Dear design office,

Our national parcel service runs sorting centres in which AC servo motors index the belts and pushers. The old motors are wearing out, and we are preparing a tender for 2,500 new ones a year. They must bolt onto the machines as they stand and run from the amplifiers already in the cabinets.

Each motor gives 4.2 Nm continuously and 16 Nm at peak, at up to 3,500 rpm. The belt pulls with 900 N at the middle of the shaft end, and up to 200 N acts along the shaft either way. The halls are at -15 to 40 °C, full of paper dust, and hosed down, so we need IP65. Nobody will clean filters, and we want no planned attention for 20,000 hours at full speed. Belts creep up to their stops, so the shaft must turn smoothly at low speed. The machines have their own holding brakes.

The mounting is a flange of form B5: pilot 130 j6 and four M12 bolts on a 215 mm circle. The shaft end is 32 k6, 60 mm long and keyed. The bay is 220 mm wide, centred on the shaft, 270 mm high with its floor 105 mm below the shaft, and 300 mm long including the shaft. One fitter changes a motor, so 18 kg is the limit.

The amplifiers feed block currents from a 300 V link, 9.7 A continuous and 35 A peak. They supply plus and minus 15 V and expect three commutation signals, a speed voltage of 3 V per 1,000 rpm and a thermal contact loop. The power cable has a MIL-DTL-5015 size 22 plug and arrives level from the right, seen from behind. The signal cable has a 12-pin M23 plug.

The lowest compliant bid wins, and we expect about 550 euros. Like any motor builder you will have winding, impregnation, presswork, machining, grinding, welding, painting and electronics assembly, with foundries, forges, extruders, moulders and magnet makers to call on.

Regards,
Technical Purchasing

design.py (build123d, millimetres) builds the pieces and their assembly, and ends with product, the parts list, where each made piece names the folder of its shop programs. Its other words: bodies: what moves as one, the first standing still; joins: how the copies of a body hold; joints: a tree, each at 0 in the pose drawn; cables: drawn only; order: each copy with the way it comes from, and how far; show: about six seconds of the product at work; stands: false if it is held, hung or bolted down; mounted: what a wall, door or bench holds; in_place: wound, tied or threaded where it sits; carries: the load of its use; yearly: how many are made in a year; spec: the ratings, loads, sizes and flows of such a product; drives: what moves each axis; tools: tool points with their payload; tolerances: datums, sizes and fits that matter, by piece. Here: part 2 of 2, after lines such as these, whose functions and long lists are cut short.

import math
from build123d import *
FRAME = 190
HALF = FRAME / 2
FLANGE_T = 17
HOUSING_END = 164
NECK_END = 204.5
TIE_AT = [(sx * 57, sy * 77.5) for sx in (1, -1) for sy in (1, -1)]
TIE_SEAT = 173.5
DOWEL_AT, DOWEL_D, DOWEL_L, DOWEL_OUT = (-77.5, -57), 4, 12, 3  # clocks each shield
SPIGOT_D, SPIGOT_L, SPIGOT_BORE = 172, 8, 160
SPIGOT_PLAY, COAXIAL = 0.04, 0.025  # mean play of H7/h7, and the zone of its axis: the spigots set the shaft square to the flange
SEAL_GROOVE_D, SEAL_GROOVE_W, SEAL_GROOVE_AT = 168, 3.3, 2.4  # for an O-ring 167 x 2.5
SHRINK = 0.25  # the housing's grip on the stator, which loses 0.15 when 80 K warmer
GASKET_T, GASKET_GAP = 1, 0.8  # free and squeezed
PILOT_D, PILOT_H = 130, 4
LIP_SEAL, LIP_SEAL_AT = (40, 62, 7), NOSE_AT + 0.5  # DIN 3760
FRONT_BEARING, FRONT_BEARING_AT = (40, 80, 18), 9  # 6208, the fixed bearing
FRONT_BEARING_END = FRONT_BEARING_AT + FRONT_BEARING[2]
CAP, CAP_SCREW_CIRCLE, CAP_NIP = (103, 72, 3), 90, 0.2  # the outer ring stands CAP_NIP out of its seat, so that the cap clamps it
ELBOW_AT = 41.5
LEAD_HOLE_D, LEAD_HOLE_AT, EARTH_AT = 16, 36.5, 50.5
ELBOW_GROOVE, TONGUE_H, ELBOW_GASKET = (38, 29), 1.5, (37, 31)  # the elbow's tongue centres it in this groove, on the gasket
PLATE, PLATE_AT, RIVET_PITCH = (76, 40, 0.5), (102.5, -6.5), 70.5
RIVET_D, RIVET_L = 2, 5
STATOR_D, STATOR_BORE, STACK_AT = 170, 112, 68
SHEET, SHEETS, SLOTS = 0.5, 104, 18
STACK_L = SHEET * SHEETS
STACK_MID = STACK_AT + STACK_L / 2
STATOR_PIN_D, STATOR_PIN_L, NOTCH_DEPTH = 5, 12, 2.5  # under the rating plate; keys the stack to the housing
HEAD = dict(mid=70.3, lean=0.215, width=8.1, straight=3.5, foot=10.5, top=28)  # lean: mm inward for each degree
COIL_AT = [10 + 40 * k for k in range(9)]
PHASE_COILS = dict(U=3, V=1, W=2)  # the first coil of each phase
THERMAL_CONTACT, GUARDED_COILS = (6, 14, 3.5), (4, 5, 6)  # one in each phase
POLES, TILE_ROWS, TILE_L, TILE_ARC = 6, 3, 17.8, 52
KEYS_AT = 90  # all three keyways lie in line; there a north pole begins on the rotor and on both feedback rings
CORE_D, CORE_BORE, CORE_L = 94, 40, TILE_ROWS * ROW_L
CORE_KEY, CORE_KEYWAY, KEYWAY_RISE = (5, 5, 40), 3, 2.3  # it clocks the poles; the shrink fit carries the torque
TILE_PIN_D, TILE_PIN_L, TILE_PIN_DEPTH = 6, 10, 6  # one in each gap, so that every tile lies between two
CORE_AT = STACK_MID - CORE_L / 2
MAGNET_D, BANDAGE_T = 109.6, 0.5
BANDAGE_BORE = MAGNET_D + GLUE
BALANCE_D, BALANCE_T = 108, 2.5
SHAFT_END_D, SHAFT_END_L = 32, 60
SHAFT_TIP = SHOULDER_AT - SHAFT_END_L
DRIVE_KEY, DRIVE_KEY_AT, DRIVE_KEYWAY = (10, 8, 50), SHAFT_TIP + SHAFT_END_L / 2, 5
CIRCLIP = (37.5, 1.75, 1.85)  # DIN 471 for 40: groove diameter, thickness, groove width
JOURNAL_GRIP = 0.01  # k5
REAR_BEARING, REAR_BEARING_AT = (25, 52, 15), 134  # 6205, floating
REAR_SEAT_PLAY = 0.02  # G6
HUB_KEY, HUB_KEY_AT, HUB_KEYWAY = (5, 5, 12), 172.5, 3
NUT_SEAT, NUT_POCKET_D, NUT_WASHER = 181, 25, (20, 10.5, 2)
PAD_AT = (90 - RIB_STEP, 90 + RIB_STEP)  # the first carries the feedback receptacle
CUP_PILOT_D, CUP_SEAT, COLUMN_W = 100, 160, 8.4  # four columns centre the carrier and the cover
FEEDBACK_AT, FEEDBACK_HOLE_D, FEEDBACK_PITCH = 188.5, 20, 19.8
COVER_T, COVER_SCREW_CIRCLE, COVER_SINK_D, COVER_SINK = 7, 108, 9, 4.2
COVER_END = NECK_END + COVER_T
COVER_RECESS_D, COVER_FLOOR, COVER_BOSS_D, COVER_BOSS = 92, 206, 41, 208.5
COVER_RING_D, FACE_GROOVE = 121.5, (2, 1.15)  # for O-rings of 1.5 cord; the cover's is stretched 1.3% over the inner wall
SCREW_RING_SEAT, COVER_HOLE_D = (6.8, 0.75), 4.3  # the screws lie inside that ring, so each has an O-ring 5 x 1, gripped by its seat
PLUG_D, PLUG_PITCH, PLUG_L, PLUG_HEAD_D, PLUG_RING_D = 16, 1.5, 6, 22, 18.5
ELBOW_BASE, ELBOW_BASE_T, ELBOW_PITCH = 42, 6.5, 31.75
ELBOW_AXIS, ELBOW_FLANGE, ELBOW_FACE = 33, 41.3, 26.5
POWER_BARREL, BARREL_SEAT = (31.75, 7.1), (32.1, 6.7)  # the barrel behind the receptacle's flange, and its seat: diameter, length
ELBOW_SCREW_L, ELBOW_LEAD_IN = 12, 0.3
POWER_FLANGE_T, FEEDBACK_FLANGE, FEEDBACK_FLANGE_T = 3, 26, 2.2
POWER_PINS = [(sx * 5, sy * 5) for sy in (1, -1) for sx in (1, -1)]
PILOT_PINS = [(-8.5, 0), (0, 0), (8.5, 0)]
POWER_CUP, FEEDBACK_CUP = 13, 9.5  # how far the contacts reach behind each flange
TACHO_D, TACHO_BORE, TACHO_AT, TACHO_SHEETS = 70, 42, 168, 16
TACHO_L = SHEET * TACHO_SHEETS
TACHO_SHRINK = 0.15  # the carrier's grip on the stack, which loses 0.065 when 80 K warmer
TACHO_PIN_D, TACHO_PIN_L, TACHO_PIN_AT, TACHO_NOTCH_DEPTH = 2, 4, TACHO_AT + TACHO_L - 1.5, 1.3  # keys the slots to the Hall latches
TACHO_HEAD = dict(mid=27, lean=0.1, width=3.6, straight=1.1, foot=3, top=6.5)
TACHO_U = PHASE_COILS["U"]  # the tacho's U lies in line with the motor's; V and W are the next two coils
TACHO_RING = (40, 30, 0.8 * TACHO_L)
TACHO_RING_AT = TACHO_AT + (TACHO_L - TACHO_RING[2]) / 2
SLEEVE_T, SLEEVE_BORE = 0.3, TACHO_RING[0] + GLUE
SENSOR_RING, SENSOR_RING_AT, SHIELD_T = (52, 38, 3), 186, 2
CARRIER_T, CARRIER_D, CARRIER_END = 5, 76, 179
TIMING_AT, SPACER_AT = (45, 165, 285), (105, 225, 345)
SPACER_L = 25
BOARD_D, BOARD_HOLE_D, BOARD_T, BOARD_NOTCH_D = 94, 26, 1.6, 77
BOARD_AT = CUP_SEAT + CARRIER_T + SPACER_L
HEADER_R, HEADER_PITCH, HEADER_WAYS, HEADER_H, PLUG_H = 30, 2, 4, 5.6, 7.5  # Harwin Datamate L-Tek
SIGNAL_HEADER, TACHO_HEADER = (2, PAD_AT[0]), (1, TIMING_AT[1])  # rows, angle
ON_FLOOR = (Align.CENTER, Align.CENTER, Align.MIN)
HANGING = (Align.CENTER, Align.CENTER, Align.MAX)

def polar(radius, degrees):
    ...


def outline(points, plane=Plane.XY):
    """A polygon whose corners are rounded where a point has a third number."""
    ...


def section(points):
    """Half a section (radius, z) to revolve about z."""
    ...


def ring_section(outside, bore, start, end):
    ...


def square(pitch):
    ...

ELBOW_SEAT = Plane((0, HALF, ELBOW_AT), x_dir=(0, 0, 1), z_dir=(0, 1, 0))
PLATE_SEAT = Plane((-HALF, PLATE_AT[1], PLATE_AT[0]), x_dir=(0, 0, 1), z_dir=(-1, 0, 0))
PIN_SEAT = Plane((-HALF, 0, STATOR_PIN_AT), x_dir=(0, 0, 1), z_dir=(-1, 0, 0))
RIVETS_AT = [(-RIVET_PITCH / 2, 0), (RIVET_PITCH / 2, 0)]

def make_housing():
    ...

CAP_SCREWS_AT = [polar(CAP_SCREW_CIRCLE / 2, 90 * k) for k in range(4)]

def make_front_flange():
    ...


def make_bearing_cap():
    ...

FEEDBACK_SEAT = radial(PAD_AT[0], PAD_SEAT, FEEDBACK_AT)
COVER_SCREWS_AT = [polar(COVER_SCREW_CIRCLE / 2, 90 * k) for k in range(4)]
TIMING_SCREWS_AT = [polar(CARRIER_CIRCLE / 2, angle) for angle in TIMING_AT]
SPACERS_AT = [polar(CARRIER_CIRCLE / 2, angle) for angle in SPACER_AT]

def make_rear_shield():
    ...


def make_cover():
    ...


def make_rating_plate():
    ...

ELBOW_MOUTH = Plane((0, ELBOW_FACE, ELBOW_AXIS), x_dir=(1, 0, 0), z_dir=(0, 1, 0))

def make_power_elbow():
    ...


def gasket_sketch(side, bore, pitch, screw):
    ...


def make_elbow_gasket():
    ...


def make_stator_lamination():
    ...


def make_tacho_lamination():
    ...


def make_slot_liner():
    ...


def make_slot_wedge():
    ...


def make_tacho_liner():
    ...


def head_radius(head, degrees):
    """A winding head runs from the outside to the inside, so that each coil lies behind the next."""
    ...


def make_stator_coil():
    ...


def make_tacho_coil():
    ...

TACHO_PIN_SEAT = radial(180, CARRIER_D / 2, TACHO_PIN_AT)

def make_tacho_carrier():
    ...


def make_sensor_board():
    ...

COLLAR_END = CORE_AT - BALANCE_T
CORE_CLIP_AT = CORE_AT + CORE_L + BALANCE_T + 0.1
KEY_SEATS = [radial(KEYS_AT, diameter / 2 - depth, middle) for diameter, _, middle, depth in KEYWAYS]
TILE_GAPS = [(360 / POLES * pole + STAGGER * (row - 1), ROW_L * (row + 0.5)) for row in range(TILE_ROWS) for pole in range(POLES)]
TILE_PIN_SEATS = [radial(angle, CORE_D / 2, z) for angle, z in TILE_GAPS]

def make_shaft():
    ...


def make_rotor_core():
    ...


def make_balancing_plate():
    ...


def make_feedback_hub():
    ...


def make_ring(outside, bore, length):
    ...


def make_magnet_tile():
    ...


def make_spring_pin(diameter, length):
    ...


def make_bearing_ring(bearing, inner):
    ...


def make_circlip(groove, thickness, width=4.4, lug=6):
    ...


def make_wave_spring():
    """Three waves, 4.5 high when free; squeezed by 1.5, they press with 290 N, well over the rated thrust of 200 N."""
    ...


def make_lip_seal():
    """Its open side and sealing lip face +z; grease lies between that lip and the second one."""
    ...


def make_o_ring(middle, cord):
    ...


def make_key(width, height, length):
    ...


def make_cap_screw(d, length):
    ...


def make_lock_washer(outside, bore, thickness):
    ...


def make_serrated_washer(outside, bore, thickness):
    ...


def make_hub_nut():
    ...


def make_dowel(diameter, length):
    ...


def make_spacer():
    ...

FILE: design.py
def make_drive_rivet():
    with BuildPart() as rivet:
        revolve(section([(0, -RIVET_L), (0.7, -RIVET_L), (RIVET_D / 2, 0.5 - RIVET_L), (RIVET_D / 2, 0), (1.8, 0), (1.8, 1.3, 1.2), (0, 1.3)]), Axis.Z)
    return rivet.part


def make_cover_plug():
    width, depth = FACE_GROOVE
    with BuildPart() as plug:
        with BuildSketch(Plane.XZ):
            with BuildLine():
                Polyline((0, 2.8), (0, -PLUG_L), (PLUG_D / 2, -PLUG_L), (PLUG_D / 2, 0), (PLUG_HEAD_D / 2, 0), (PLUG_HEAD_D / 2, 1.8))
                TangentArc((0, 2.8), (PLUG_HEAD_D / 2, 1.8), tangent=(1, 0))
            make_face()
        revolve(axis=Axis.Z)
        revolve(ring_section(PLUG_RING_D + width, PLUG_RING_D - width, 0, depth), Axis.Z, mode=Mode.SUBTRACT)
        with Locations((0, 0, 0.8)):
            Box(12, 1.2, 3, align=ON_FLOOR, mode=Mode.SUBTRACT)
            Box(1.2, 5, 3, align=ON_FLOOR, mode=Mode.SUBTRACT)
    return plug.part


def make_receptacle_shell(side, flange_t, pitch, screw, rear, insert, barrel, thread):
    """rear and insert: diameter and end; thread: diameter, pitch, from and to."""
    major, lead, start, end = thread
    turn = ((0.55, 0.05), (0, 0.43), (0, 0.57), (0.55, 0.95))
    crests = [(major / 2 - depth * lead, start + (k + along) * lead) for k in range(round((end - start) / lead)) for depth, along in turn]
    mouth = barrel / 2 - 1.2
    with BuildPart() as shell:
        extrude(gasket_sketch(side, rear[0], pitch, screw), flange_t)
        revolve(section([(insert[0] / 2, -rear[1]), (rear[0] / 2, -rear[1]), (rear[0] / 2, flange_t), (barrel / 2, flange_t), (barrel / 2, start), *crests,
                         (crests[-1][0], end), (mouth, end), (mouth, insert[1]), (insert[0] / 2, insert[1])]), Axis.Z)
        with Locations((0, mouth, insert[1])):  # polarising key
            Box(2, 2, end - insert[1] - 2, align=ON_FLOOR)
    return shell.part


def make_receptacle_insert(rear, insert, pins):
    with BuildPart() as body:
        with BuildSketch(Plane.XY.offset(-rear[1])):
            Circle(insert[0] / 2)
            for diameter, places in pins:
                with Locations(*places):
                    Circle(diameter / 2, mode=Mode.SUBTRACT)
        extrude(amount=rear[1] + insert[1])
    return body.part


def make_contact(diameter, cup, tip):
    with BuildPart() as pin:
        revolve(section([(0, -cup), (diameter / 2, -cup), (diameter / 2, tip, 0.4 * diameter), (0, tip)]), Axis.Z)
    return pin.part


def make_receptacle_gasket(side, bore, pitch, screw):
    with BuildPart() as gasket:
        extrude(gasket_sketch(side, bore, pitch, screw), GASKET_T)
    return gasket.part


def make_lead_grommet():
    body, bore = LEAD_HOLE_D / 2, LEAD_HOLE_D / 2 - 1.5
    with BuildPart() as grommet:
        revolve(section([(bore, -12, 0.6), (body, -12, 0.6), (body, 0), (body + 1.2, 0), (body + 1.2, 1.2), (bore, 1.2, 0.6)]), Axis.Z)
    return grommet.part


LUG_T, LUG_BARREL, EARTH_WASHER = 0.8, (-2.5, -6.5, 9), (7, 4.1, 1.2)


def make_earth_lug():
    with BuildPart() as lug:
        with BuildSketch():
            Circle(4)
            SlotCenterPoint((LUG_BARREL[0] / 2, LUG_BARREL[1] / 2), LUG_BARREL[:2], 3.8)
            Circle(4.3 / 2, mode=Mode.SUBTRACT)
        extrude(amount=LUG_T)
        with Locations(LUG_BARREL[:2]):
            Cylinder(1.7, LUG_BARREL[2], align=ON_FLOOR)
    return lug.part


def make_thermal_contact():
    with BuildPart() as contact:
        Box(*THERMAL_CONTACT, align=HANGING)
        fillet(contact.edges().filter_by(Axis.Y), 1)
    return contact.part


def header_cavity(rows):
    """Two of its corners are cut, so that the plug goes in one way only."""
    x, y, key = rows * HEADER_PITCH / 2 + 0.5, HEADER_WAYS * HEADER_PITCH / 2 + 0.75, 0.75
    return outline([(-x, -y), (x - key, -y), (x, key - y), (x, y - key), (x - key, y), (-x, y)], Plane.XY.offset(1.5))


def make_header(rows):
    with BuildPart() as header:
        Box((rows + 1) * HEADER_PITCH, (HEADER_WAYS + 2) * HEADER_PITCH, HEADER_H, align=ON_FLOOR)
        extrude(header_cavity(rows), HEADER_H, mode=Mode.SUBTRACT)
    return header.part


def make_header_plug(rows):
    with BuildPart() as plug:
        extrude(header_cavity(rows), HEADER_H - 1.5)
        with Locations((0, 0, HEADER_H)):
            Box((rows + 1) * HEADER_PITCH, (HEADER_WAYS + 1) * HEADER_PITCH, PLUG_H - HEADER_H, align=ON_FLOOR)
    return plug.part


POWER_WASHER = (6, 3.2, 0.6)
POWER_SHELL = dict(rear=POWER_BARREL, insert=(28, 6))
FEEDBACK_SHELL = dict(rear=(19, 6), insert=(16, 9))
SIGNAL_PINS = [polar(5.8, 40 * k) for k in range(9)] + [polar(2.2, 120 * k) for k in range(3)]

# ---------------------------------------------------------------- places

MOTOR = Location(Plane((0, 0, HALF), x_dir=(0, 1, 0), z_dir=(1, 0, 0)))
ELBOW = ELBOW_SEAT.location
POWER = ELBOW * ELBOW_MOUTH.offset(GASKET_GAP).location
FEEDBACK = FEEDBACK_SEAT.offset(GASKET_GAP).location
EARTH = ELBOW * Pos(EARTH_AT - ELBOW_AT)
THERMALS = [Rot(Z=COIL_AT[k]) * Pos(HEAD["mid"], 0, STACK_AT - HEAD["top"]) * Rot(Z=10) for k in GUARDED_COILS]
SIGNAL_SOCKET, TACHO_SOCKET = (Rot(Z=angle) * Pos(HEADER_R, 0, BOARD_AT + BOARD_T) for _, angle in (SIGNAL_HEADER, TACHO_HEADER))
SQUEEZED = Pos(Z=-(GASKET_T + GASKET_GAP) / 2)  # a gasket under its flange
O_RING_AT = SEAL_GROOVE_AT + SEAL_GROOVE_W / 2


def at(z, x=0, y=0, turn=0):
    return MOTOR * Pos(x, y, z) * Rot(Z=turn)


if __name__ == "__main__":
    stator_lamination, tacho_lamination = make_stator_lamination(), make_tacho_lamination()
    slot_liner, slot_wedge, stator_coil, tacho_coil = make_slot_liner(), make_slot_wedge(), make_stator_coil(), make_tacho_coil()
    tacho_liner, thermal_contact = make_tacho_liner(), make_thermal_contact()
    magnet_tile, tile_pin, balancing_plate = make_magnet_tile(), make_spring_pin(TILE_PIN_D, TILE_PIN_L), make_balancing_plate()
    tie_screw, m4_screw, m3_long, m3_short, m3_board, feedback_screw = (make_cap_screw(*size) for size in ((8, 170), (4, 10), (3, ELBOW_SCREW_L), (3, 10), (3, 6), (2.5, 6)))
    lock_washer, m3_washer, dowel, spacer, rivet = make_lock_washer(12.7, 8.1, 2), make_ring(7, 3.2, 0.5), make_dowel(DOWEL_D, DOWEL_L), make_spacer(), make_drive_rivet()
    shield_o_ring, screw_o_ring, serrated_washer = make_o_ring(SPIGOT_D - 2.5, 2.5), make_o_ring(6, 1), make_serrated_washer(*POWER_WASHER)
    power_contact, pilot_contact, signal_contact = make_contact(3.6, POWER_CUP, 19), make_contact(1.6, POWER_CUP, 17), make_contact(1, FEEDBACK_CUP, 17)
    slots = [360 / SLOTS * k for k in range(SLOTS)]

    assembly = Compound(children=[
        MOTOR * make_housing(),  # Housing-1
        MOTOR * make_front_flange(),  # Front flange-1
        MOTOR * make_rear_shield(),  # Rear shield-1
        MOTOR * make_cover(),  # Cover-1
        *[at(z, *DOWEL_AT) * dowel for z in (FLANGE_T - DOWEL_OUT, HOUSING_END + DOWEL_OUT - DOWEL_L)],  # Dowel
        *[at(z) * shield_o_ring for z in (FLANGE_T + O_RING_AT, HOUSING_END - O_RING_AT)],  # Shield O-ring
        *[at(TIE_SEAT, *p) * lock_washer for p in TIE_AT],  # Lock washer
        *[at(TIE_SEAT + 2, *p) * tie_screw for p in TIE_AT],  # Tie screw
        at(NECK_END + FACE_GROOVE[1] / 2) * make_o_ring(COVER_RING_D - FACE_GROOVE[0] + 1.4, 1.5),  # Cover O-ring-1
        *[at(NECK_END + SCREW_RING_SEAT[1] / 2, *p) * screw_o_ring for p in COVER_SCREWS_AT],  # Screw O-ring
        *[at(COVER_END - COVER_SINK, *p) * m4_screw for p in COVER_SCREWS_AT],  # Cover screw
        at(COVER_BOSS) * make_cover_plug(),  # Cover plug-1
        at(COVER_BOSS + FACE_GROOVE[1] / 2) * make_o_ring(PLUG_RING_D, 1.5),  # Plug O-ring-1
        MOTOR * PLATE_SEAT.location * make_rating_plate(),  # Rating plate-1
        *[MOTOR * PLATE_SEAT.location * Pos(*p, PLATE[2]) * rivet for p in RIVETS_AT],  # Plate rivet

        *[at(STACK_AT + SHEET * k) * stator_lamination for k in range(SHEETS)],  # Stator lamination
        MOTOR * PIN_SEAT.offset(-STATOR_PIN_L - 0.1).location * make_dowel(STATOR_PIN_D, STATOR_PIN_L),  # Stator pin-1
        *[at(STACK_MID, turn=angle) * slot_liner for angle in slots],  # Slot liner
        *[at(STACK_MID, turn=angle) * slot_wedge for angle in slots],  # Slot wedge
        *[at(STACK_MID, turn=angle) * stator_coil for angle in COIL_AT],  # Stator coil
        *[MOTOR * place * thermal_contact for place in THERMALS],  # Thermal contact

        MOTOR * make_shaft(),  # Shaft-1
        MOTOR * KEY_SEATS[0].location * make_key(*DRIVE_KEY),  # Drive key-1
        MOTOR * KEY_SEATS[1].location * make_key(*CORE_KEY),  # Core key-1
        at(CORE_AT, turn=KEYS_AT) * make_rotor_core(),  # Rotor core-1
        *[at(z) * balancing_plate for z in (COLLAR_END, CORE_AT + CORE_L)],  # Balancing plate
        at(CORE_CLIP_AT) * make_circlip(*CIRCLIP[:2]),  # Core circlip-1
        *[at(CORE_AT, turn=KEYS_AT) * seat.offset(-TILE_PIN_DEPTH).location * tile_pin for seat in TILE_PIN_SEATS],  # Tile pin
        *[at(CORE_AT + z, turn=KEYS_AT + angle + (360 / POLES - TILE_ARC) / 2) * magnet_tile for angle, z in TILE_GAPS],  # Magnet tile
        at(CORE_AT) * make_ring(BANDAGE_BORE + 2 * BANDAGE_T, BANDAGE_BORE, CORE_L),  # Bandage-1
        at(FRONT_BEARING_AT) * make_bearing_ring(FRONT_BEARING, inner=True),  # Front bearing inner ring-1
        at(FRONT_BEARING_AT) * make_bearing_ring(FRONT_BEARING, inner=False),  # Front bearing outer ring-1
        at(FRONT_BEARING_AT - CIRCLIP[1]) * make_circlip(*CIRCLIP[:2]),  # Shaft circlip-1
        at(FRONT_BEARING_END) * make_bearing_cap(),  # Bearing cap-1
        *[at(FRONT_BEARING_END + CAP[2], *p) * m4_screw for p in CAP_SCREWS_AT],  # Cap screw
        at(LIP_SEAL_AT + LIP_SEAL[2]) * Rot(X=180) * make_lip_seal(),  # Lip seal-1
        at(REAR_BEARING_AT) * make_bearing_ring(REAR_BEARING, inner=True),  # Rear bearing inner ring-1
        at(REAR_BEARING_AT) * make_bearing_ring(REAR_BEARING, inner=False),  # Rear bearing outer ring-1
        at(REAR_BEARING_AT + REAR_BEARING[2]) * make_wave_spring(),  # Wave spring-1

        at(0, turn=KEYS_AT) * make_feedback_hub(),  # Feedback hub-1
        MOTOR * KEY_SEATS[2].location * make_key(*HUB_KEY),  # Hub key-1
        at(NUT_SEAT) * make_ring(*NUT_WASHER),  # Hub washer-1
        at(NUT_SEAT + NUT_WASHER[2]) * make_hub_nut(),  # Hub nut-1
        at(TACHO_RING_AT) * make_ring(*TACHO_RING),  # Tacho magnet ring-1
        at(TACHO_RING_AT) * make_ring(SLEEVE_BORE + 2 * SLEEVE_T, SLEEVE_BORE, TACHO_RING[2]),  # Tacho sleeve-1
        at(SENSOR_RING_AT) * make_ring(*SENSOR_RING),  # Sensor magnet ring-1
        MOTOR * make_tacho_carrier(),  # Tacho carrier-1
        *[at(TACHO_AT + SHEET * k) * tacho_lamination for k in range(TACHO_SHEETS)],  # Tacho lamination
        MOTOR * TACHO_PIN_SEAT.offset(-TACHO_PIN_L).location * make_dowel(TACHO_PIN_D, TACHO_PIN_L),  # Tacho pin-1
        *[at(TACHO_AT + TACHO_L / 2, turn=angle) * tacho_liner for angle in slots],  # Tacho liner
        *[at(TACHO_AT + TACHO_L / 2, turn=angle) * tacho_coil for angle in COIL_AT],  # Tacho coil
        *[at(CUP_SEAT + CARRIER_T, *p) * m3_washer for p in TIMING_SCREWS_AT],  # Timing washer
        *[at(CUP_SEAT + CARRIER_T + 0.5, *p) * m3_long for p in TIMING_SCREWS_AT],  # Timing screw
        *[at(CUP_SEAT + CARRIER_T, *p, angle + 30) * spacer for p, angle in zip(SPACERS_AT, SPACER_AT)],  # Spacer
        at(BOARD_AT) * make_sensor_board(),  # Sensor board-1
        *[at(BOARD_AT + BOARD_T, *p) * m3_board for p in SPACERS_AT],  # Board screw
        MOTOR * SIGNAL_SOCKET * make_header(SIGNAL_HEADER[0]),  # Signal header-1
        MOTOR * SIGNAL_SOCKET * make_header_plug(SIGNAL_HEADER[0]),  # Signal plug-1
        MOTOR * TACHO_SOCKET * make_header(TACHO_HEADER[0]),  # Tacho header-1
        MOTOR * TACHO_SOCKET * make_header_plug(TACHO_HEADER[0]),  # Tacho plug-1

        MOTOR * FEEDBACK * SQUEEZED * make_receptacle_gasket(FEEDBACK_FLANGE, FEEDBACK_HOLE_D, FEEDBACK_PITCH, 2.5),  # Feedback gasket-1
        MOTOR * FEEDBACK * make_receptacle_shell(FEEDBACK_FLANGE, FEEDBACK_FLANGE_T, FEEDBACK_PITCH, 2.5, **FEEDBACK_SHELL, barrel=21.5, thread=(23, 1, 12, 22)),  # Feedback receptacle-1
        MOTOR * FEEDBACK * make_receptacle_insert(**FEEDBACK_SHELL, pins=[(1, SIGNAL_PINS)]),  # Feedback insert-1
        *[MOTOR * FEEDBACK * Pos(*p) * signal_contact for p in SIGNAL_PINS],  # Signal contact
        *[MOTOR * FEEDBACK * Pos(*p, FEEDBACK_FLANGE_T) * feedback_screw for p in square(FEEDBACK_PITCH)],  # Feedback screw

        MOTOR * EARTH * make_earth_lug(),  # Earth lug-1
        MOTOR * EARTH * Pos(Z=LUG_T) * make_lock_washer(*EARTH_WASHER),  # Earth washer-1
        MOTOR * EARTH * Pos(Z=LUG_T + EARTH_WASHER[2]) * make_cap_screw(4, 8),  # Earth screw-1
        MOTOR * ELBOW * Pos(LEAD_HOLE_AT - ELBOW_AT) * make_lead_grommet(),  # Lead grommet-1
        MOTOR * ELBOW * Pos(Z=-TONGUE_H) * SQUEEZED * make_elbow_gasket(),  # Elbow gasket-1
        MOTOR * ELBOW * make_power_elbow(),  # Power elbow-1
        *[MOTOR * ELBOW * Pos(*p, ELBOW_BASE_T) * m3_long for p in square(ELBOW_PITCH)],  # Elbow screw
        MOTOR * POWER * SQUEEZED * make_receptacle_gasket(ELBOW_FLANGE - 0.4, BARREL_SEAT[0], ELBOW_PITCH, 3),  # Power gasket-1
        MOTOR * POWER * make_receptacle_shell(ELBOW_FLANGE, POWER_FLANGE_T, ELBOW_PITCH, 3, **POWER_SHELL, barrel=32, thread=(34.9, 1.41, 5.5, 21.1)),  # Power receptacle-1
        MOTOR * POWER * make_receptacle_insert(**POWER_SHELL, pins=[(3.6, POWER_PINS), (1.6, PILOT_PINS)]),  # Power insert-1
        *[MOTOR * POWER * Pos(*p) * power_contact for p in POWER_PINS],  # Power contact
        *[MOTOR * POWER * Pos(*p) * pilot_contact for p in PILOT_PINS],  # Pilot contact
        *[MOTOR * POWER * Pos(*p, POWER_FLANGE_T) * serrated_washer for p in square(ELBOW_PITCH)],  # Receptacle washer
        *[MOTOR * POWER * Pos(*p, POWER_FLANGE_T + POWER_WASHER[2]) * m3_short for p in square(ELBOW_PITCH)],  # Receptacle screw
    ])


# ---------------------------------------------------------------- wiring

def way(place, point, direction):
    """A point of a cable and its direction there, given in that place's coordinates."""
    origin, tip = (MOTOR * place * Pos(*point)).position, (MOTOR * place * Pos(*point) * Pos(*direction)).position
    return ["frame", [round(v, 2) for v in origin], [round(v, 3) for v in (tip - origin).normalized()]]


def round_way(radius, angle, z, direction):
    """The same about the shaft; the direction is outward, round and rearward."""
    return way(Rot(Z=angle), (radius, 0, z), direction)


def wire(d, colour, *through):
    return {"d": d, "finish": f"{colour} plastic", "through": list(through)}


FRONT_HEAD, REAR_HEAD = STACK_AT - HEAD["top"], STACK_AT + STACK_L + HEAD["top"]
TACHO_FRONT_HEAD, TACHO_REAR_HEAD = TACHO_AT - TACHO_HEAD["top"], TACHO_AT + TACHO_L + TACHO_HEAD["top"]
LEAD_D, LINK_D, PILOT_LEAD_D, SIGNAL_D, TACHO_LINK_D = 2.4, 1.8, 1.2, 0.8, 0.6
STILL = Location()


def to_contact(pin):
    return way(POWER, (*pin, -POWER_CUP), (0, 0, 1))


def in_elbow(x, y, z, direction):
    return way(ELBOW, (x, y, z), direction)


def through_elbow(start, x, back, crest, pin):
    """Up through the grommet and the back of the elbow, and over to its contact: this bow lets the receptacle come 30 out of its seat."""
    height, bend = ELBOW_AXIS - pin[1], 8
    over = [in_elbow(x, back + bend, crest, (0, 1, 0))]
    return [in_elbow(*start, -13, (0, 0, 1)), in_elbow(*start, 2, (0, 0, 1)), in_elbow(x, back, crest - bend, (0, 0, 1)), *over, to_contact(pin)]


def phase_lead(phase, start, *bow):
    """It is laced along the front head, 14 outside the rotor's way, and tied under the grommet; all its slack lies in the elbow."""
    angle, radius, z = COIL_AT[PHASE_COILS[phase]], HEAD["mid"], ELBOW_AT + start[0]
    side = math.copysign(1, 90 - angle)
    run = [round_way(radius, angle + side * 7, FRONT_HEAD - 8, (0, side, 0)), way(STILL, (start[1] + 9 * side, radius, z), (-side, 0.15, 0))]
    return wire(LEAD_D, "black", round_way(radius, angle, FRONT_HEAD, (0, 0, -1)), *(run if angle != 90 else []), *through_elbow(start, *bow))


def earth_lead(pin):
    """One turn round the front of the elbow makes it the last lead to go taut."""
    turn = [(8.6, 3, 17, (0, 1, 0.15)), (1, 10.6, 18, (-1, 0, 0.05)), (-6.6, 3, 19.5, (0, -1, 0.2)), (1, -4.6, 22, (1, 0, 0.25)), (7.5, -4, 30.5, (-0.1, 0.15, 1))]
    return wire(LEAD_D, "#7fa81e", way(EARTH, LUG_BARREL, (0, 0, 1)), *[in_elbow(*point) for point in turn], in_elbow(pin[0], 4, ELBOW_AXIS - pin[1], (0, 1, 0)), to_contact(pin))


def link(head, d, start, span, offset, face, side):
    """Over the heads, from the coil at start to the one that is span degrees further on."""
    radius, rise, steps = head_radius(head, offset), 3.3 * d, span // 30
    first, last, bend = start + offset + 4, start + span + offset - 4, math.degrees(rise / radius)
    run = [round_way(radius, first + bend + (last - first - 2 * bend) * k / steps, face + side * rise, (0, 1, 0)) for k in range(steps + 1)]
    return wire(d, "white", round_way(radius, first, face, (0, 0, side)), *run, round_way(radius, last, face, (0, 0, -side)))


def star_winding(head, d, first, series, star):
    """The phases begin at three neighbouring coils; every third coil is in series, and the last three meet in the star point."""
    return [*[link(head, d, COIL_AT[first] + 40 * k, 120, 20 * (k % 3 - 1), *series) for k in range(6)],
            *[link(head, d, COIL_AT[first] + 40 * k, 40, 10, *star) for k in (6, 7)]]


def header_way(socket, row, column, direction):
    """row and column count from the plug's middle, in pitches."""
    return way(socket, (row * HEADER_PITCH, column * HEADER_PITCH, PLUG_H), (0, 0, direction))


def signal_lead(k, pin):
    row, column, across, height = 0.5 - k % 2, k // 2 - 1.5, (k - 3.5) * HEADER_PITCH / 2, FEEDBACK_AT + pin[0]
    over = [way(SIGNAL_SOCKET, (row * HEADER_PITCH + 3, across, PLUG_H + 2.8), (1, 0, 0)), way(SIGNAL_SOCKET, (13, (across - pin[1]) / 2, PLUG_H), (1, 0, -0.5))]
    down = [way(Rot(Z=PAD_AT[0]), (51, -pin[1], height + 4.5), (0, 0, -1))] if pin[0] < 2 else []
    return wire(SIGNAL_D, "grey", header_way(SIGNAL_SOCKET, row, column, 1), *over, *down, way(FEEDBACK, (*pin, -FEEDBACK_CUP), (0, 0, 1)))


def tacho_lead(k, coil_angle, offset, height):
    across, angle = (k - 1.5) * HEADER_PITCH, coil_angle + offset
    start = round_way(head_radius(TACHO_HEAD, offset) + TACHO_HEAD["width"] / 2, angle, TACHO_REAR_HEAD - 1.2, (1, 0, 0.2))
    side, steps = math.copysign(1, TACHO_HEADER[1] - angle), round(abs(TACHO_HEADER[1] - angle) / 30)
    run = [round_way(36, angle + side * (12 + 22 * step), TACHO_REAR_HEAD + height, (0, side, 0)) for step in range(steps)]
    rise = [way(TACHO_SOCKET, (9.6, across, z), (0, 0, 1)) for z in (-2, PLUG_H - 1)]
    return wire(SIGNAL_D, "yellow", start, *run, *rise, way(TACHO_SOCKET, (3, across, PLUG_H + 2.8), (-1, 0, 0)), header_way(TACHO_SOCKET, 0, k - 1.5, -1))


def thermal_end(k, end, direction):
    return way(THERMALS[k], (0, end * THERMAL_CONTACT[1] / 2, -THERMAL_CONTACT[2] / 2), (0, direction, 0))


def thermal_link(k):
    return wire(PILOT_LEAD_D, "white", thermal_end(k, 1, 1), thermal_end(k + 1, -1, 1))


def thermal_lead(leaving, radius, angles, start, *bow):
    """From an end of the chain of contacts, laced along the front head, to the grommet."""
    z = FRONT_HEAD - THERMAL_CONTACT[2] / 2
    run = [round_way(radius, angle, z, (0, -1, 0)) for angle in angles]
    return wire(PILOT_LEAD_D, "white", *leaving, *run, way(STILL, (start[1] - 5, radius, z), (1, 0.1, 0)), *through_elbow(start, *bow))


def copies(name, count):
    return [f"{name}-{k + 1}" for k in range(count)]


def put(names, direction, travel):
    return {"put": [names] if isinstance(names, str) else names, "from": [round(v, 4) for v in direction], "travel": travel}


def outward(angle):
    return (0, *polar(1, angle))


def made(name, material, finish):
    return {name: {"folder": name.lower().replace(" ", "_"), "material": material, "finish": finish}}


def bought(name, sold_as, finish=None, **more):
    return {name: {"bought": sold_as, **({"finish": finish} if finish else {}), **more}}


def held(diameter, z, size, **more):
    """A round face about the shaft, with its band on the size as drawn."""
    return {"at": [diameter / 2, 0, z], "size": size, **more}


def held_to_fit(drawn, z, nominal, grade, **more):
    return held(drawn, z, [round(nominal + limit - drawn, 3) for limit in ISO_LIMITS[nominal, grade]], **more)


def spigot_lands(face, way):
    return [held_to_fit(SPIGOT_D - SPIGOT_PLAY, face + way * z, SPIGOT_D, "h7", position=COAXIAL) for z in (1, SPIGOT_L - 1)]


ISO_LIMITS = {(172, "h7"): (-0.04, 0), (130, "j6"): (-0.011, 0.014), (80, "J7"): (-0.012, 0.018), (52, "G6"): (0.01, 0.029),
              (40, "k5"): (0.002, 0.013), (32, "k6"): (0.002, 0.018), (25, "k5"): (0.002, 0.011)}
FRONT, REAR, TOP, SIDE = (-1, 0, 0), (1, 0, 0), (0, 0, 1), (0, 1, 0)
BLACK = "#1b1b1e paint"
POWER_UNIT = "MIL-DTL-5015 box receptacle, shell 22, snap-in crimp contacts, 4 pins 46 A and 3 pins 13 A, 500 V"
FEEDBACK_UNIT = "M23 flange receptacle, 12 pins 7 A, IP67"
STATOR_SHEETS, TACHO_STACK, TILES = copies("Stator lamination", SHEETS), copies("Tacho lamination", TACHO_SHEETS), copies("Magnet tile", POLES * TILE_ROWS)
LINERS, WEDGES, COILS, TACHO_COILS = copies("Slot liner", SLOTS), copies("Slot wedge", SLOTS), copies("Stator coil", 9), copies("Tacho coil", 9)

TACHO_LINERS, TILE_PINS, CONTACTS = copies("Tacho liner", SLOTS), copies("Tile pin", len(TILE_GAPS)), copies("Thermal contact", len(GUARDED_COILS))
SIGNAL_USED = sorted(SIGNAL_PINS[:8], key=lambda pin: -pin[1])

product = {
    "name": "AC servo motor MAC114A",
    "yearly": 2500,
    "pieces": {
        **made("Housing", "aluminium 6063-T6", BLACK),
        **made("Front flange", "aluminium A356", BLACK),
        **made("Bearing cap", "structural steel S355", "zinc steel"),
        **made("Rear shield", "aluminium A380", BLACK),
        **made("Cover", "aluminium A380", BLACK),
        **made("Power elbow", "aluminium A380", BLACK),
        **made("Elbow gasket", "rubber NBR", "black rubber"),
        **made("Rating plate", "aluminium 5052-H32", "#303034 paint"),
        **made("Stator lamination", "electrical steel M400-50A", "steel"),
        **made("Slot liner", "aramid paper", "#e8e0c8 plastic"),
        **made("Slot wedge", "aramid paper", "#b89858 plastic"),
        **made("Shaft", "steel C45", "steel"),  # the lip seal's track is induction hardened to 55 HRC, then ground
        **made("Rotor core", "steel C45", "steel"),
        **made("Balancing plate", "stainless steel 304", "steel"),  # not magnetic, and stays tight when hot
        **made("Feedback hub", "free-cutting steel 11SMnPb30", "steel"),
        **made("Tacho carrier", "aluminium 6061-T6", "aluminium"),
        **made("Tacho lamination", "electrical steel M400-50A", "steel"),
        **made("Tacho liner", "PET", "#e8e0c8 plastic"),
        **made("Sensor board", "FR4", "green plastic"),
        # The maker buys the wire, winds both kinds of coil and draws them into the slots, with aramid phase paper between the heads
        **bought("Stator coil", "enamelled copper wire 1.4 mm, class H, 56 turns, 300 V 9.7 A", "copper", material="copper", grams=234),
        **bought("Tacho coil", "enamelled copper wire 0.4 mm, class H, 50 turns", "copper", material="copper", grams=6),
        **bought("Thermal contact", "bimetal thermal protector, opens at 145 C, 250 V 2.5 A", "white plastic", grams=2),
        **bought("Magnet tile", "sintered ferrite arc magnet, high coercivity (0.41 T, 400 kA/m), 109.6 x 94.1 x 17.8, 52 degrees", "#3a3a3c plastic", material="ferrite", grams=32),
        **bought("Tile pin", "spring pin ISO 8752 6 x 10, stainless", "steel", material="stainless steel 304"),
        **bought("Bandage", "glass banding tape with epoxy, wound 0.5 x 54 and cured", "#b9b27a plastic", material="glass epoxy", grams=17),
        **bought("Tacho magnet ring", "ferrite ring magnet 40 x 30 x 6.4, six poles, radial", "#3a3a3c plastic", material="ferrite", grams=17),
        **bought("Tacho sleeve", "non-magnetic stainless sleeve, bore 40.1, 0.3 x 6.4", "steel", material="stainless steel 316", grams=2),
        **bought("Sensor magnet ring", "ferrite ring magnet 52 x 38 x 3, six poles, axial", "#3a3a3c plastic", material="ferrite", grams=15),
        **bought("Front bearing inner ring", "ball bearing 6208-2RS 40 x 80 x 18", "steel", grams=120),
        **bought("Front bearing outer ring", "ball bearing 6208-2RS 40 x 80 x 18", "steel", grams=250),
        **bought("Rear bearing inner ring", "BEARING 6205"),
        **bought("Rear bearing outer ring", "BEARING 6205"),
        **bought("Shaft circlip", "circlip DIN 471 40 x 1.75", "blackened steel", material="spring steel", flexible=True),
        **bought("Core circlip", "circlip DIN 471 40 x 1.75", "blackened steel", material="spring steel", flexible=True),
        **bought("Wave spring", "wave spring washer 51 x 42 x 0.8, free height 4.5, 290 N", "blackened steel", material="spring steel", flexible=True),
        **bought("Lip seal", "radial shaft seal DIN 3760 AS 40 x 62 x 7, stainless spring", "#6b3a26 rubber", material="rubber FKM", grams=20),
        **bought("Shield O-ring", "ORING 167x2.5"),
        **bought("Cover O-ring", "ORING 118x1.5"),
        **bought("Screw O-ring", "ORING 5x1"),
        **bought("Plug O-ring", "ORING 17x1.5"),
        **bought("Cover plug", "blanking plug M16 x 1.5", "#1b1b1e plastic", material="PA6-GF30",
                 threads=[{"male": True, "d": PLUG_D, "pitch": PLUG_PITCH, "from": [0, 0, 0], "to": [0, 0, -PLUG_L]}]),
        **bought("Drive key", "parallel key DIN 6885 A 10 x 8 x 50", "steel", material="steel C45"),
        **bought("Core key", "parallel key DIN 6885 A 5 x 5 x 40", "steel", material="steel C45"),
        **bought("Hub key", "parallel key DIN 6885 A 5 x 5 x 12", "steel", material="steel C45"),
        **bought("Hub washer", "ISO7089 M10"),
        **bought("Hub nut", "ISO10511 M10x1"),
        **bought("Dowel", "ISO2338 4x12"),
        **bought("Stator pin", "ISO2338 5x12"),
        **bought("Tacho pin", "ISO2338 2x4"),
        **bought("Cap screw", "ISO4762 M4x10"),
        **bought("Tie screw", "ISO4762 M8x170", "blackened steel"),
        **bought("Lock washer", "lock washer DIN 7980 M8", "blackened steel", material="spring steel"),
        **bought("Cover screw", "ISO4762 M4x10", "blackened steel"),
        **bought("Elbow screw", "ISO4762 M3x12", "blackened steel"),
        **bought("Receptacle screw", "ISO4762 M3x10", "blackened steel"),
        **bought("Receptacle washer", "serrated lock washer DIN 6798 A M3", "zinc steel", material="spring steel"),
        **bought("Feedback screw", "ISO4762 M2.5x6", "blackened steel"),
        **bought("Timing screw", "ISO4762 M3x12"),
        **bought("Timing washer", "ISO7089 M3"),
        **bought("Board screw", "ISO4762 M3x6"),
        **bought("Earth screw", "ISO4762 M4x8"),
        **bought("Earth washer", "lock washer DIN 7980 M4", "zinc steel", material="spring steel"),
        **bought("Lead grommet", "sleeve grommet 16 x 13 x 12", "black rubber", material="silicone"),
        **bought("Earth lug", "ring terminal M4 for 1.5 mm2, bent 90 degrees", "tin", material="copper"),
        **bought("Plate rivet", "grooved drive rivet ISO 8746 2 x 5", "steel", material="stainless steel 304"),
        **bought("Spacer", "hexagon spacer M3 x 25, male and female", "brass", material="brass C360",
                 threads=[{"male": True, "d": 3, "pitch": 0.5, "from": [0, 0, 0], "to": [0, 0, -6]},
                          {"male": False, "d": 3, "pitch": 0.5, "from": [0, 0, SPACER_L], "to": [0, 0, SPACER_L - 8]}]),
        **bought("Signal header", "header Harwin Datamate L-Tek, 2 x 4 ways 3 A, for 125 C", "black plastic", material="PPS-GF40"),
        **bought("Signal plug", "keyed plug Harwin Datamate L-Tek, 2 x 4 ways 3 A, for 125 C", "black plastic", material="PPS-GF40"),
        **bought("Tacho header", "header Harwin Datamate L-Tek, 4 ways 3 A, for 125 C", "black plastic", material="PPS-GF40"),
        **bought("Tacho plug", "keyed plug Harwin Datamate L-Tek, 4 ways 3 A, for 125 C", "black plastic", material="PPS-GF40"),
        **bought("Feedback gasket", "flange gasket for an M23 receptacle", "black rubber", material="rubber NBR"),
        **bought("Feedback receptacle", FEEDBACK_UNIT, "nickel", material="brass C360", grams=30),
        **bought("Feedback insert", FEEDBACK_UNIT, "black plastic", material="PBT-GF30 V0", grams=4),
        **bought("Signal contact", FEEDBACK_UNIT, "gold", material="brass C360"),
        **bought("Power gasket", "flange gasket for shell 22", "black rubber", material="rubber NBR"),
        **bought("Power receptacle", POWER_UNIT, "nickel", material="aluminium 6061-T6", grams=25),
        **bought("Power insert", POWER_UNIT, "black plastic", material="PBT-GF30 V0", grams=8),
        **bought("Power contact", POWER_UNIT, "silver", material="brass C360"),
        **bought("Pilot contact", POWER_UNIT, "silver", material="brass C360"),
    },
    "bodies": {
        "frame": ["Housing-1"],
        "rotor": ["Shaft-1", "Drive key-1", "Core key-1", "Rotor core-1", *copies("Balancing plate", 2), *TILE_PINS, *TILES, "Bandage-1", "Front bearing inner ring-1",
                  "Rear bearing inner ring-1", "Shaft circlip-1", "Core circlip-1", "Feedback hub-1", "Hub key-1", "Hub washer-1", "Hub nut-1",
                  "Tacho magnet ring-1", "Tacho sleeve-1", "Sensor magnet ring-1"],
    },
    "joins": [
        *[[a, b, "glue"] for stack in (STATOR_SHEETS, TACHO_STACK) for a, b in zip(stack, stack[1:])],  # a thin adhesive, cured in the stacking jig
        *[[sheet, "Housing-1", "press"] for sheet in STATOR_SHEETS],  # shrink fit
        *[[liner, STATOR_SHEETS[SHEETS // 2], "glue"] for liner in LINERS],  # impregnating resin
        *[[COILS[k], slot[(2 * k + side) % SLOTS], "glue"] for k in range(9) for side in (-1, 2) for slot in (LINERS, WEDGES)],
        *[[contact, COILS[k], "glue"] for contact, k in zip(CONTACTS, GUARDED_COILS)],
        *[[sheet, "Tacho carrier-1", "press"] for sheet in TACHO_STACK], ["Tacho pin-1", "Tacho carrier-1", "press"],  # shrink fit and its key
        *[[liner, TACHO_STACK[TACHO_SHEETS // 2], "glue"] for liner in TACHO_LINERS],
        *[[TACHO_COILS[k], TACHO_LINERS[(2 * k + side) % SLOTS], "glue"] for k in range(9) for side in (-1, 2)],
        *[[piece, "Shaft-1", "press"] for piece in ("Rotor core-1", *copies("Balancing plate", 2), "Front bearing inner ring-1", "Rear bearing inner ring-1")],
        ["Drive key-1", "Shaft-1", "press"],  # a tight P9 keyway, drawn at the key's width
        *[[pin, "Rotor core-1", "press"] for pin in TILE_PINS],
        *[[tile, piece, "glue"] for tile in TILES for piece in ("Rotor core-1", "Bandage-1")],
        # Both rings are magnetised after gluing, in one fixture that takes the hub by its keyway, so that their poles lie in line.
        ["Tacho magnet ring-1", "Feedback hub-1", "glue"], ["Tacho sleeve-1", "Tacho magnet ring-1", "glue"], ["Sensor magnet ring-1", "Feedback hub-1", "glue"],
        ["Lip seal-1", "Front flange-1", "press"],  # its rubber case is 0.3 over size and its lip is packed with grease
        ["Shield O-ring-1", "Front flange-1", "press"], ["Shield O-ring-2", "Rear shield-1", "press"],  # only stretched into their grooves
        *[[ring, "Cover-1", "press"] for ring in ("Cover O-ring-1", *copies("Screw O-ring", 4))],  # stretched, or squeezed into their seats
        *[[pin, "Housing-1", "press"] for pin in copies("Dowel", 2) + copies("Plate rivet", 2)],
        ["Stator pin-1", "Housing-1", "press"], ["Lead grommet-1", "Housing-1", "press"],  # the pin goes in with sealant, and plugs its hole
        ["Signal header-1", "Sensor board-1", "solder"], ["Tacho header-1", "Sensor board-1", "solder"],
        ["Signal plug-1", "Signal header-1", "press"], ["Tacho plug-1", "Tacho header-1", "press"],  # latched
        # Tie, earth and receptacle screws have lock washers, the hub nut a nylon ring; all other screws and the spacers go in with removable thread locker
    ],
    "joints": [{"name": "shaft", "type": "hinge", "on": "frame", "moves": "rotor", "at": [0, 0, HALF], "axis": [1, 0, 0]}],
    # 4 x 168 turns x 0.32 T x 52 mm x 56 mm = 0.626 Nm/A; 230 V at 3500 rpm. The 35 A peak puts 270 kA/m on the tiles' edges; their knee is 315 at -15 C.
    "drives": [{"joint": "shaft", "by": [COILS[0], TILES[POLES]], "rated": 4.2, "peak": 16, "speed": 3500 * 6, "brake": False}],
    "tools": [{"on": "Shaft-1", "at": [DRIVE_KEY_AT, 0, HALF], "payload_kg": 90}],  # the 900 N radial load of a belt or pinion
    # Supply: all from the amplifier in its cabinet, which also holds the fuses, the current limit and the stop circuit (it brakes, then opens its contactor).
    #   Phases U, V, W: 300 V link, 9.7 A continuous, 35 A peak; three large pins of the power receptacle, 1.5 mm2 leads, star winding.
    #   Earth: the fourth large pin, a 1.5 mm2 lead to the lug on the housing. The elbow's base is screwed bare metal to bare metal on the housing;
    #     serrated washers and four screws in bare threads, without thread locker, bond the receptacle's shell to the elbow.
    #   Thermal contacts: one in each phase, in series; 24 V 10 mA from the amplifier's monitor, two small pins of the power receptacle.
    #     The amplifier's I2t limit takes the overloads that are too quick for them.
    #   Sensor board: +15 V 40 mA, 0 V, -15 V 10 mA; back go three Hall channels and the tacho pair, 3 V for 1000 rpm; M23 receptacle to J1.
    #     The cup reaches 120 C at most; board, plugs and leads are rated for 125 C.
    #   Tacho winding: U, V, W and star point to J2. There is no brake and no fan.
    "cables": [
        phase_lead("U", (-6, -2.5), -1.5, -12, 41, POWER_PINS[1]),
        phase_lead("V", (-4.5, 2.5), 1.5, -12, 41, POWER_PINS[0]),
        phase_lead("W", (-9, 1.5), -5, -11, 38, POWER_PINS[3]),
        earth_lead(POWER_PINS[2]),
        *star_winding(HEAD, LINK_D, min(PHASE_COILS.values()), (REAR_HEAD, 1), (FRONT_HEAD, -1)),
        thermal_lead([thermal_end(0, -1, -1)], 75, (145, 120), (-8, -4.5), -8.5, -8.5, 41, PILOT_PINS[0]),
        thermal_link(0), thermal_link(1),
        thermal_lead([thermal_end(2, 1, 1), round_way(74, 260, FRONT_HEAD - 2, (1, 0, 0))], 78, range(255, 110, -27), (-4, -2.5), 8.5, -8.5, 41, PILOT_PINS[2]),
        *[signal_lead(k, pin) for k, pin in enumerate(SIGNAL_USED)],
        *star_winding(TACHO_HEAD, TACHO_LINK_D, TACHO_U, (TACHO_FRONT_HEAD, -1), (TACHO_FRONT_HEAD, -1)),
        *[tacho_lead(k, COIL_AT[TACHO_U - 1 + k], *run) for k, run in enumerate(((0, 4), (-5, 1), (-6, 0), (-12, 2)))],  # star point, U, V, W
    ],
    "order": [
        {"put": ["Housing-1"]},
        {"group": "stator", "steps": [
            *[put(sheet, REAR, 5) for sheet in STATOR_SHEETS],
            put(LINERS, REAR, 62), put(WEDGES, REAR, 62),  # the inserter draws wedges and coils in together
            *[{"put": [bundle], "in_place": "wound"} for bundle in COILS],
            put(CONTACTS, FRONT, 10)]},  # the leads are laced on and crimped to their contacts now
        put("Stator pin-1", (0, -1, 0), 15), put("@stator", REAR, 142), put("Lead grommet-1", TOP, 15),  # the notch slides over the pin, in the hot housing
        put("Dowel-1", FRONT, 15), put("Dowel-2", REAR, 15),
        {"group": "rotor", "steps": [
            {"put": ["Shaft-1"]},
            put("Balancing plate-1", REAR, 142), put("Core key-1", TOP, 10), put("Rotor core-1", REAR, 142),  # the core goes on hot
            put("Balancing plate-2", REAR, 90), put("Core circlip-1", REAR, 90),
            *[put(part, outward(KEYS_AT + angle + lead), 15) for parts, lead in ((TILE_PINS, 0), (TILES, 180 / POLES)) for part, (angle, _) in zip(parts, TILE_GAPS)],
            {"put": ["Bandage-1"], "in_place": "wound"},
            # The rotor is now magnetised in a fixture that takes its keyway, and balanced to G2.5 by drilling the plates.
            put(["Rear bearing inner ring-1", "Rear bearing outer ring-1"], REAR, 70)]},
        {"group": "drive end", "steps": [
            {"put": ["Front flange-1"]},
            put(["Front bearing inner ring-1", "Front bearing outer ring-1"], REAR, 30),
            put("Bearing cap-1", REAR, 15), put(copies("Cap screw", 4), REAR, 20),
            put("@rotor", REAR, 100),
            put("Shaft circlip-1", FRONT, 75), put("Lip seal-1", FRONT, 75), put("Shield O-ring-1", REAR, 187)]},
        put("@drive end", FRONT, 192),
        {"group": "rear end", "steps": [{"put": ["Rear shield-1"]}, put("Shield O-ring-2", FRONT, 35), put("Wave spring-1", FRONT, 25)]},
        put("@rear end", REAR, 75),
        put(copies("Lock washer", 4), REAR, 35), put(copies("Tie screw", 4), REAR, 180),  # crosswise, to 12 Nm
        {"group": "tacho stack", "steps": [
            *[put(sheet, REAR, 5) for sheet in TACHO_STACK],
            put(TACHO_LINERS, REAR, 15),
            *[{"put": [bundle], "in_place": "wound"} for bundle in TACHO_COILS]]},
        {"group": "tacho stator", "steps": [
            {"put": ["Tacho carrier-1"]}, put("Tacho pin-1", outward(180), 15), put("@tacho stack", REAR, 25), put(copies("Spacer", 3), REAR, 20)]},
        put("@tacho stator", REAR, 50),
        put(copies("Timing washer", 3), REAR, 45), put(copies("Timing screw", 3), REAR, 55),
        {"group": "feedback rotor", "steps": [
            {"put": ["Feedback hub-1"]}, put("Tacho magnet ring-1", FRONT, 15), put("Tacho sleeve-1", FRONT, 15), put("Sensor magnet ring-1", REAR, 10)]},
        {"put": ["Hub key-1"], "path": [[0, 0, 6], [40, 0, 0]]},
        put("@feedback rotor", REAR, 45), put("Hub washer-1", REAR, 25), put("Hub nut-1", REAR, 25),
        {"group": "board", "steps": [{"put": ["Sensor board-1"]}, put(["Signal header-1", "Tacho header-1"], REAR, 10)]},
        put("@board", REAR, 20), put(copies("Board screw", 3), REAR, 25),
        put("Feedback gasket-1", outward(PAD_AT[0]), 40),
        put(["Feedback receptacle-1", "Feedback insert-1", *copies("Signal contact", 12)], outward(PAD_AT[0]), 45),
        put(copies("Feedback screw", 4), outward(PAD_AT[0]), 35),
        put(["Signal plug-1", "Tacho plug-1"], REAR, 15),  # timing and tacho constant are set now, while the cup is open
        put("Earth lug-1", TOP, 10), put("Earth washer-1", TOP, 10), put("Earth screw-1", TOP, 20),
        put("Elbow gasket-1", TOP, 15), put("Power elbow-1", TOP, 20),
        # The two screws under the neck take a straight ball-ended driver, leaning 12 degrees outward.
        *[{"put": [screw], "path": [[0, 0, ELBOW_SCREW_L + 0.1], [math.copysign(15, x), 0, 0]]} for screw, (x, _) in zip(copies("Elbow screw", 4), square(ELBOW_PITCH))],
        put("Power gasket-1", SIDE, 10),
        put(["Power receptacle-1", "Power insert-1", *copies("Power contact", 4), *copies("Pilot contact", 3)], SIDE, 20),
        put(copies("Receptacle washer", 4), SIDE, 25), put(copies("Receptacle screw", 4), SIDE, 30),
        {"group": "lid", "steps": [{"put": ["Cover-1"]}, put(["Cover O-ring-1", *copies("Screw O-ring", 4)], FRONT, 10)]},
        put("@lid", REAR, 10), put(copies("Cover screw", 4), REAR, 20),
        put("Plug O-ring-1", REAR, 10), put("Cover plug-1", REAR, 15),
        put("Rating plate-1", (0, -1, 0), 10), put(copies("Plate rivet", 2), (0, -1, 0), 10),
        put("Drive key-1", TOP, 15),
    ],
    "show": [{"move": {"shaft": 90}, "seconds": 0.7}, {"move": {"shaft": -90}, "seconds": 0.9},
             {"move": {"shaft": 1080}, "seconds": 2.8, "steady": True}, {"move": {"shaft": 0}, "seconds": 1.8}],
    "carries": [{"on": ["Shaft-1"], "newtons": 900}],
    "tolerances": {
        "Housing": {"features": [*[held(SPIGOT_D, z, "H7", position=COAXIAL) for z in (FLANGE_T + O_RING_AT, HOUSING_END - O_RING_AT)], held(STATOR_D, STACK_MID, "JS7")]},
        "Front flange": {"features": [*spigot_lands(FLANGE_T, 1), held_to_fit(PILOT_D, -PILOT_H / 2, PILOT_D, "j6", position=COAXIAL),
                                      held_to_fit(FRONT_BEARING[1], FRONT_BEARING_AT + 2, FRONT_BEARING[1], "J7", position=COAXIAL)]},
        "Rear shield": {"features": [*spigot_lands(HOUSING_END, -1),
                                     held_to_fit(REAR_BEARING[1] + REAR_SEAT_PLAY, REAR_BEARING_AT + 2, REAR_BEARING[1], "G6", position=COAXIAL)]},
        "Shaft": {"features": [held_to_fit(d + JOURNAL_GRIP, z, d, grade) for d, z, grade in (
            (SHAFT_END_D, DRIVE_KEY_AT, "k6"), (FRONT_BEARING[0], FRONT_BEARING_AT + 2, "k5"), (REAR_BEARING[0], REAR_BEARING_AT + 2, "k5"))]},
        "Stator lamination": {"features": [held(STATOR_D + SHRINK, SHEET / 2, [-0.06, 0.06])]},
        "Tacho lamination": {"features": [held(TACHO_D + TACHO_SHRINK, SHEET / 2, [-0.045, 0.045])]},
        "Tacho carrier": {"features": [held(TACHO_D, TACHO_AT + TACHO_L / 2, "JS7")]},
        "Balancing plate": {"features": [held(CORE_BORE, BALANCE_T / 2, "H7")]},
    },
    "stands": False,
    "mounted": ["Front flange-1"],
    "spec": {"grams": 17400, "size": [COVER_END - SHAFT_TIP, FRAME, None], "volts": 300, "ip": 65, "mates": [["Front flange-1", "PCD 215"]],
             "loads": [{"joint": "shaft", "newton_metres": 16}, {"on": "Shaft-1", "newtons": 200, "way": [1, 0, 0], "at": [SHAFT_TIP, 0, HALF]}]},
}
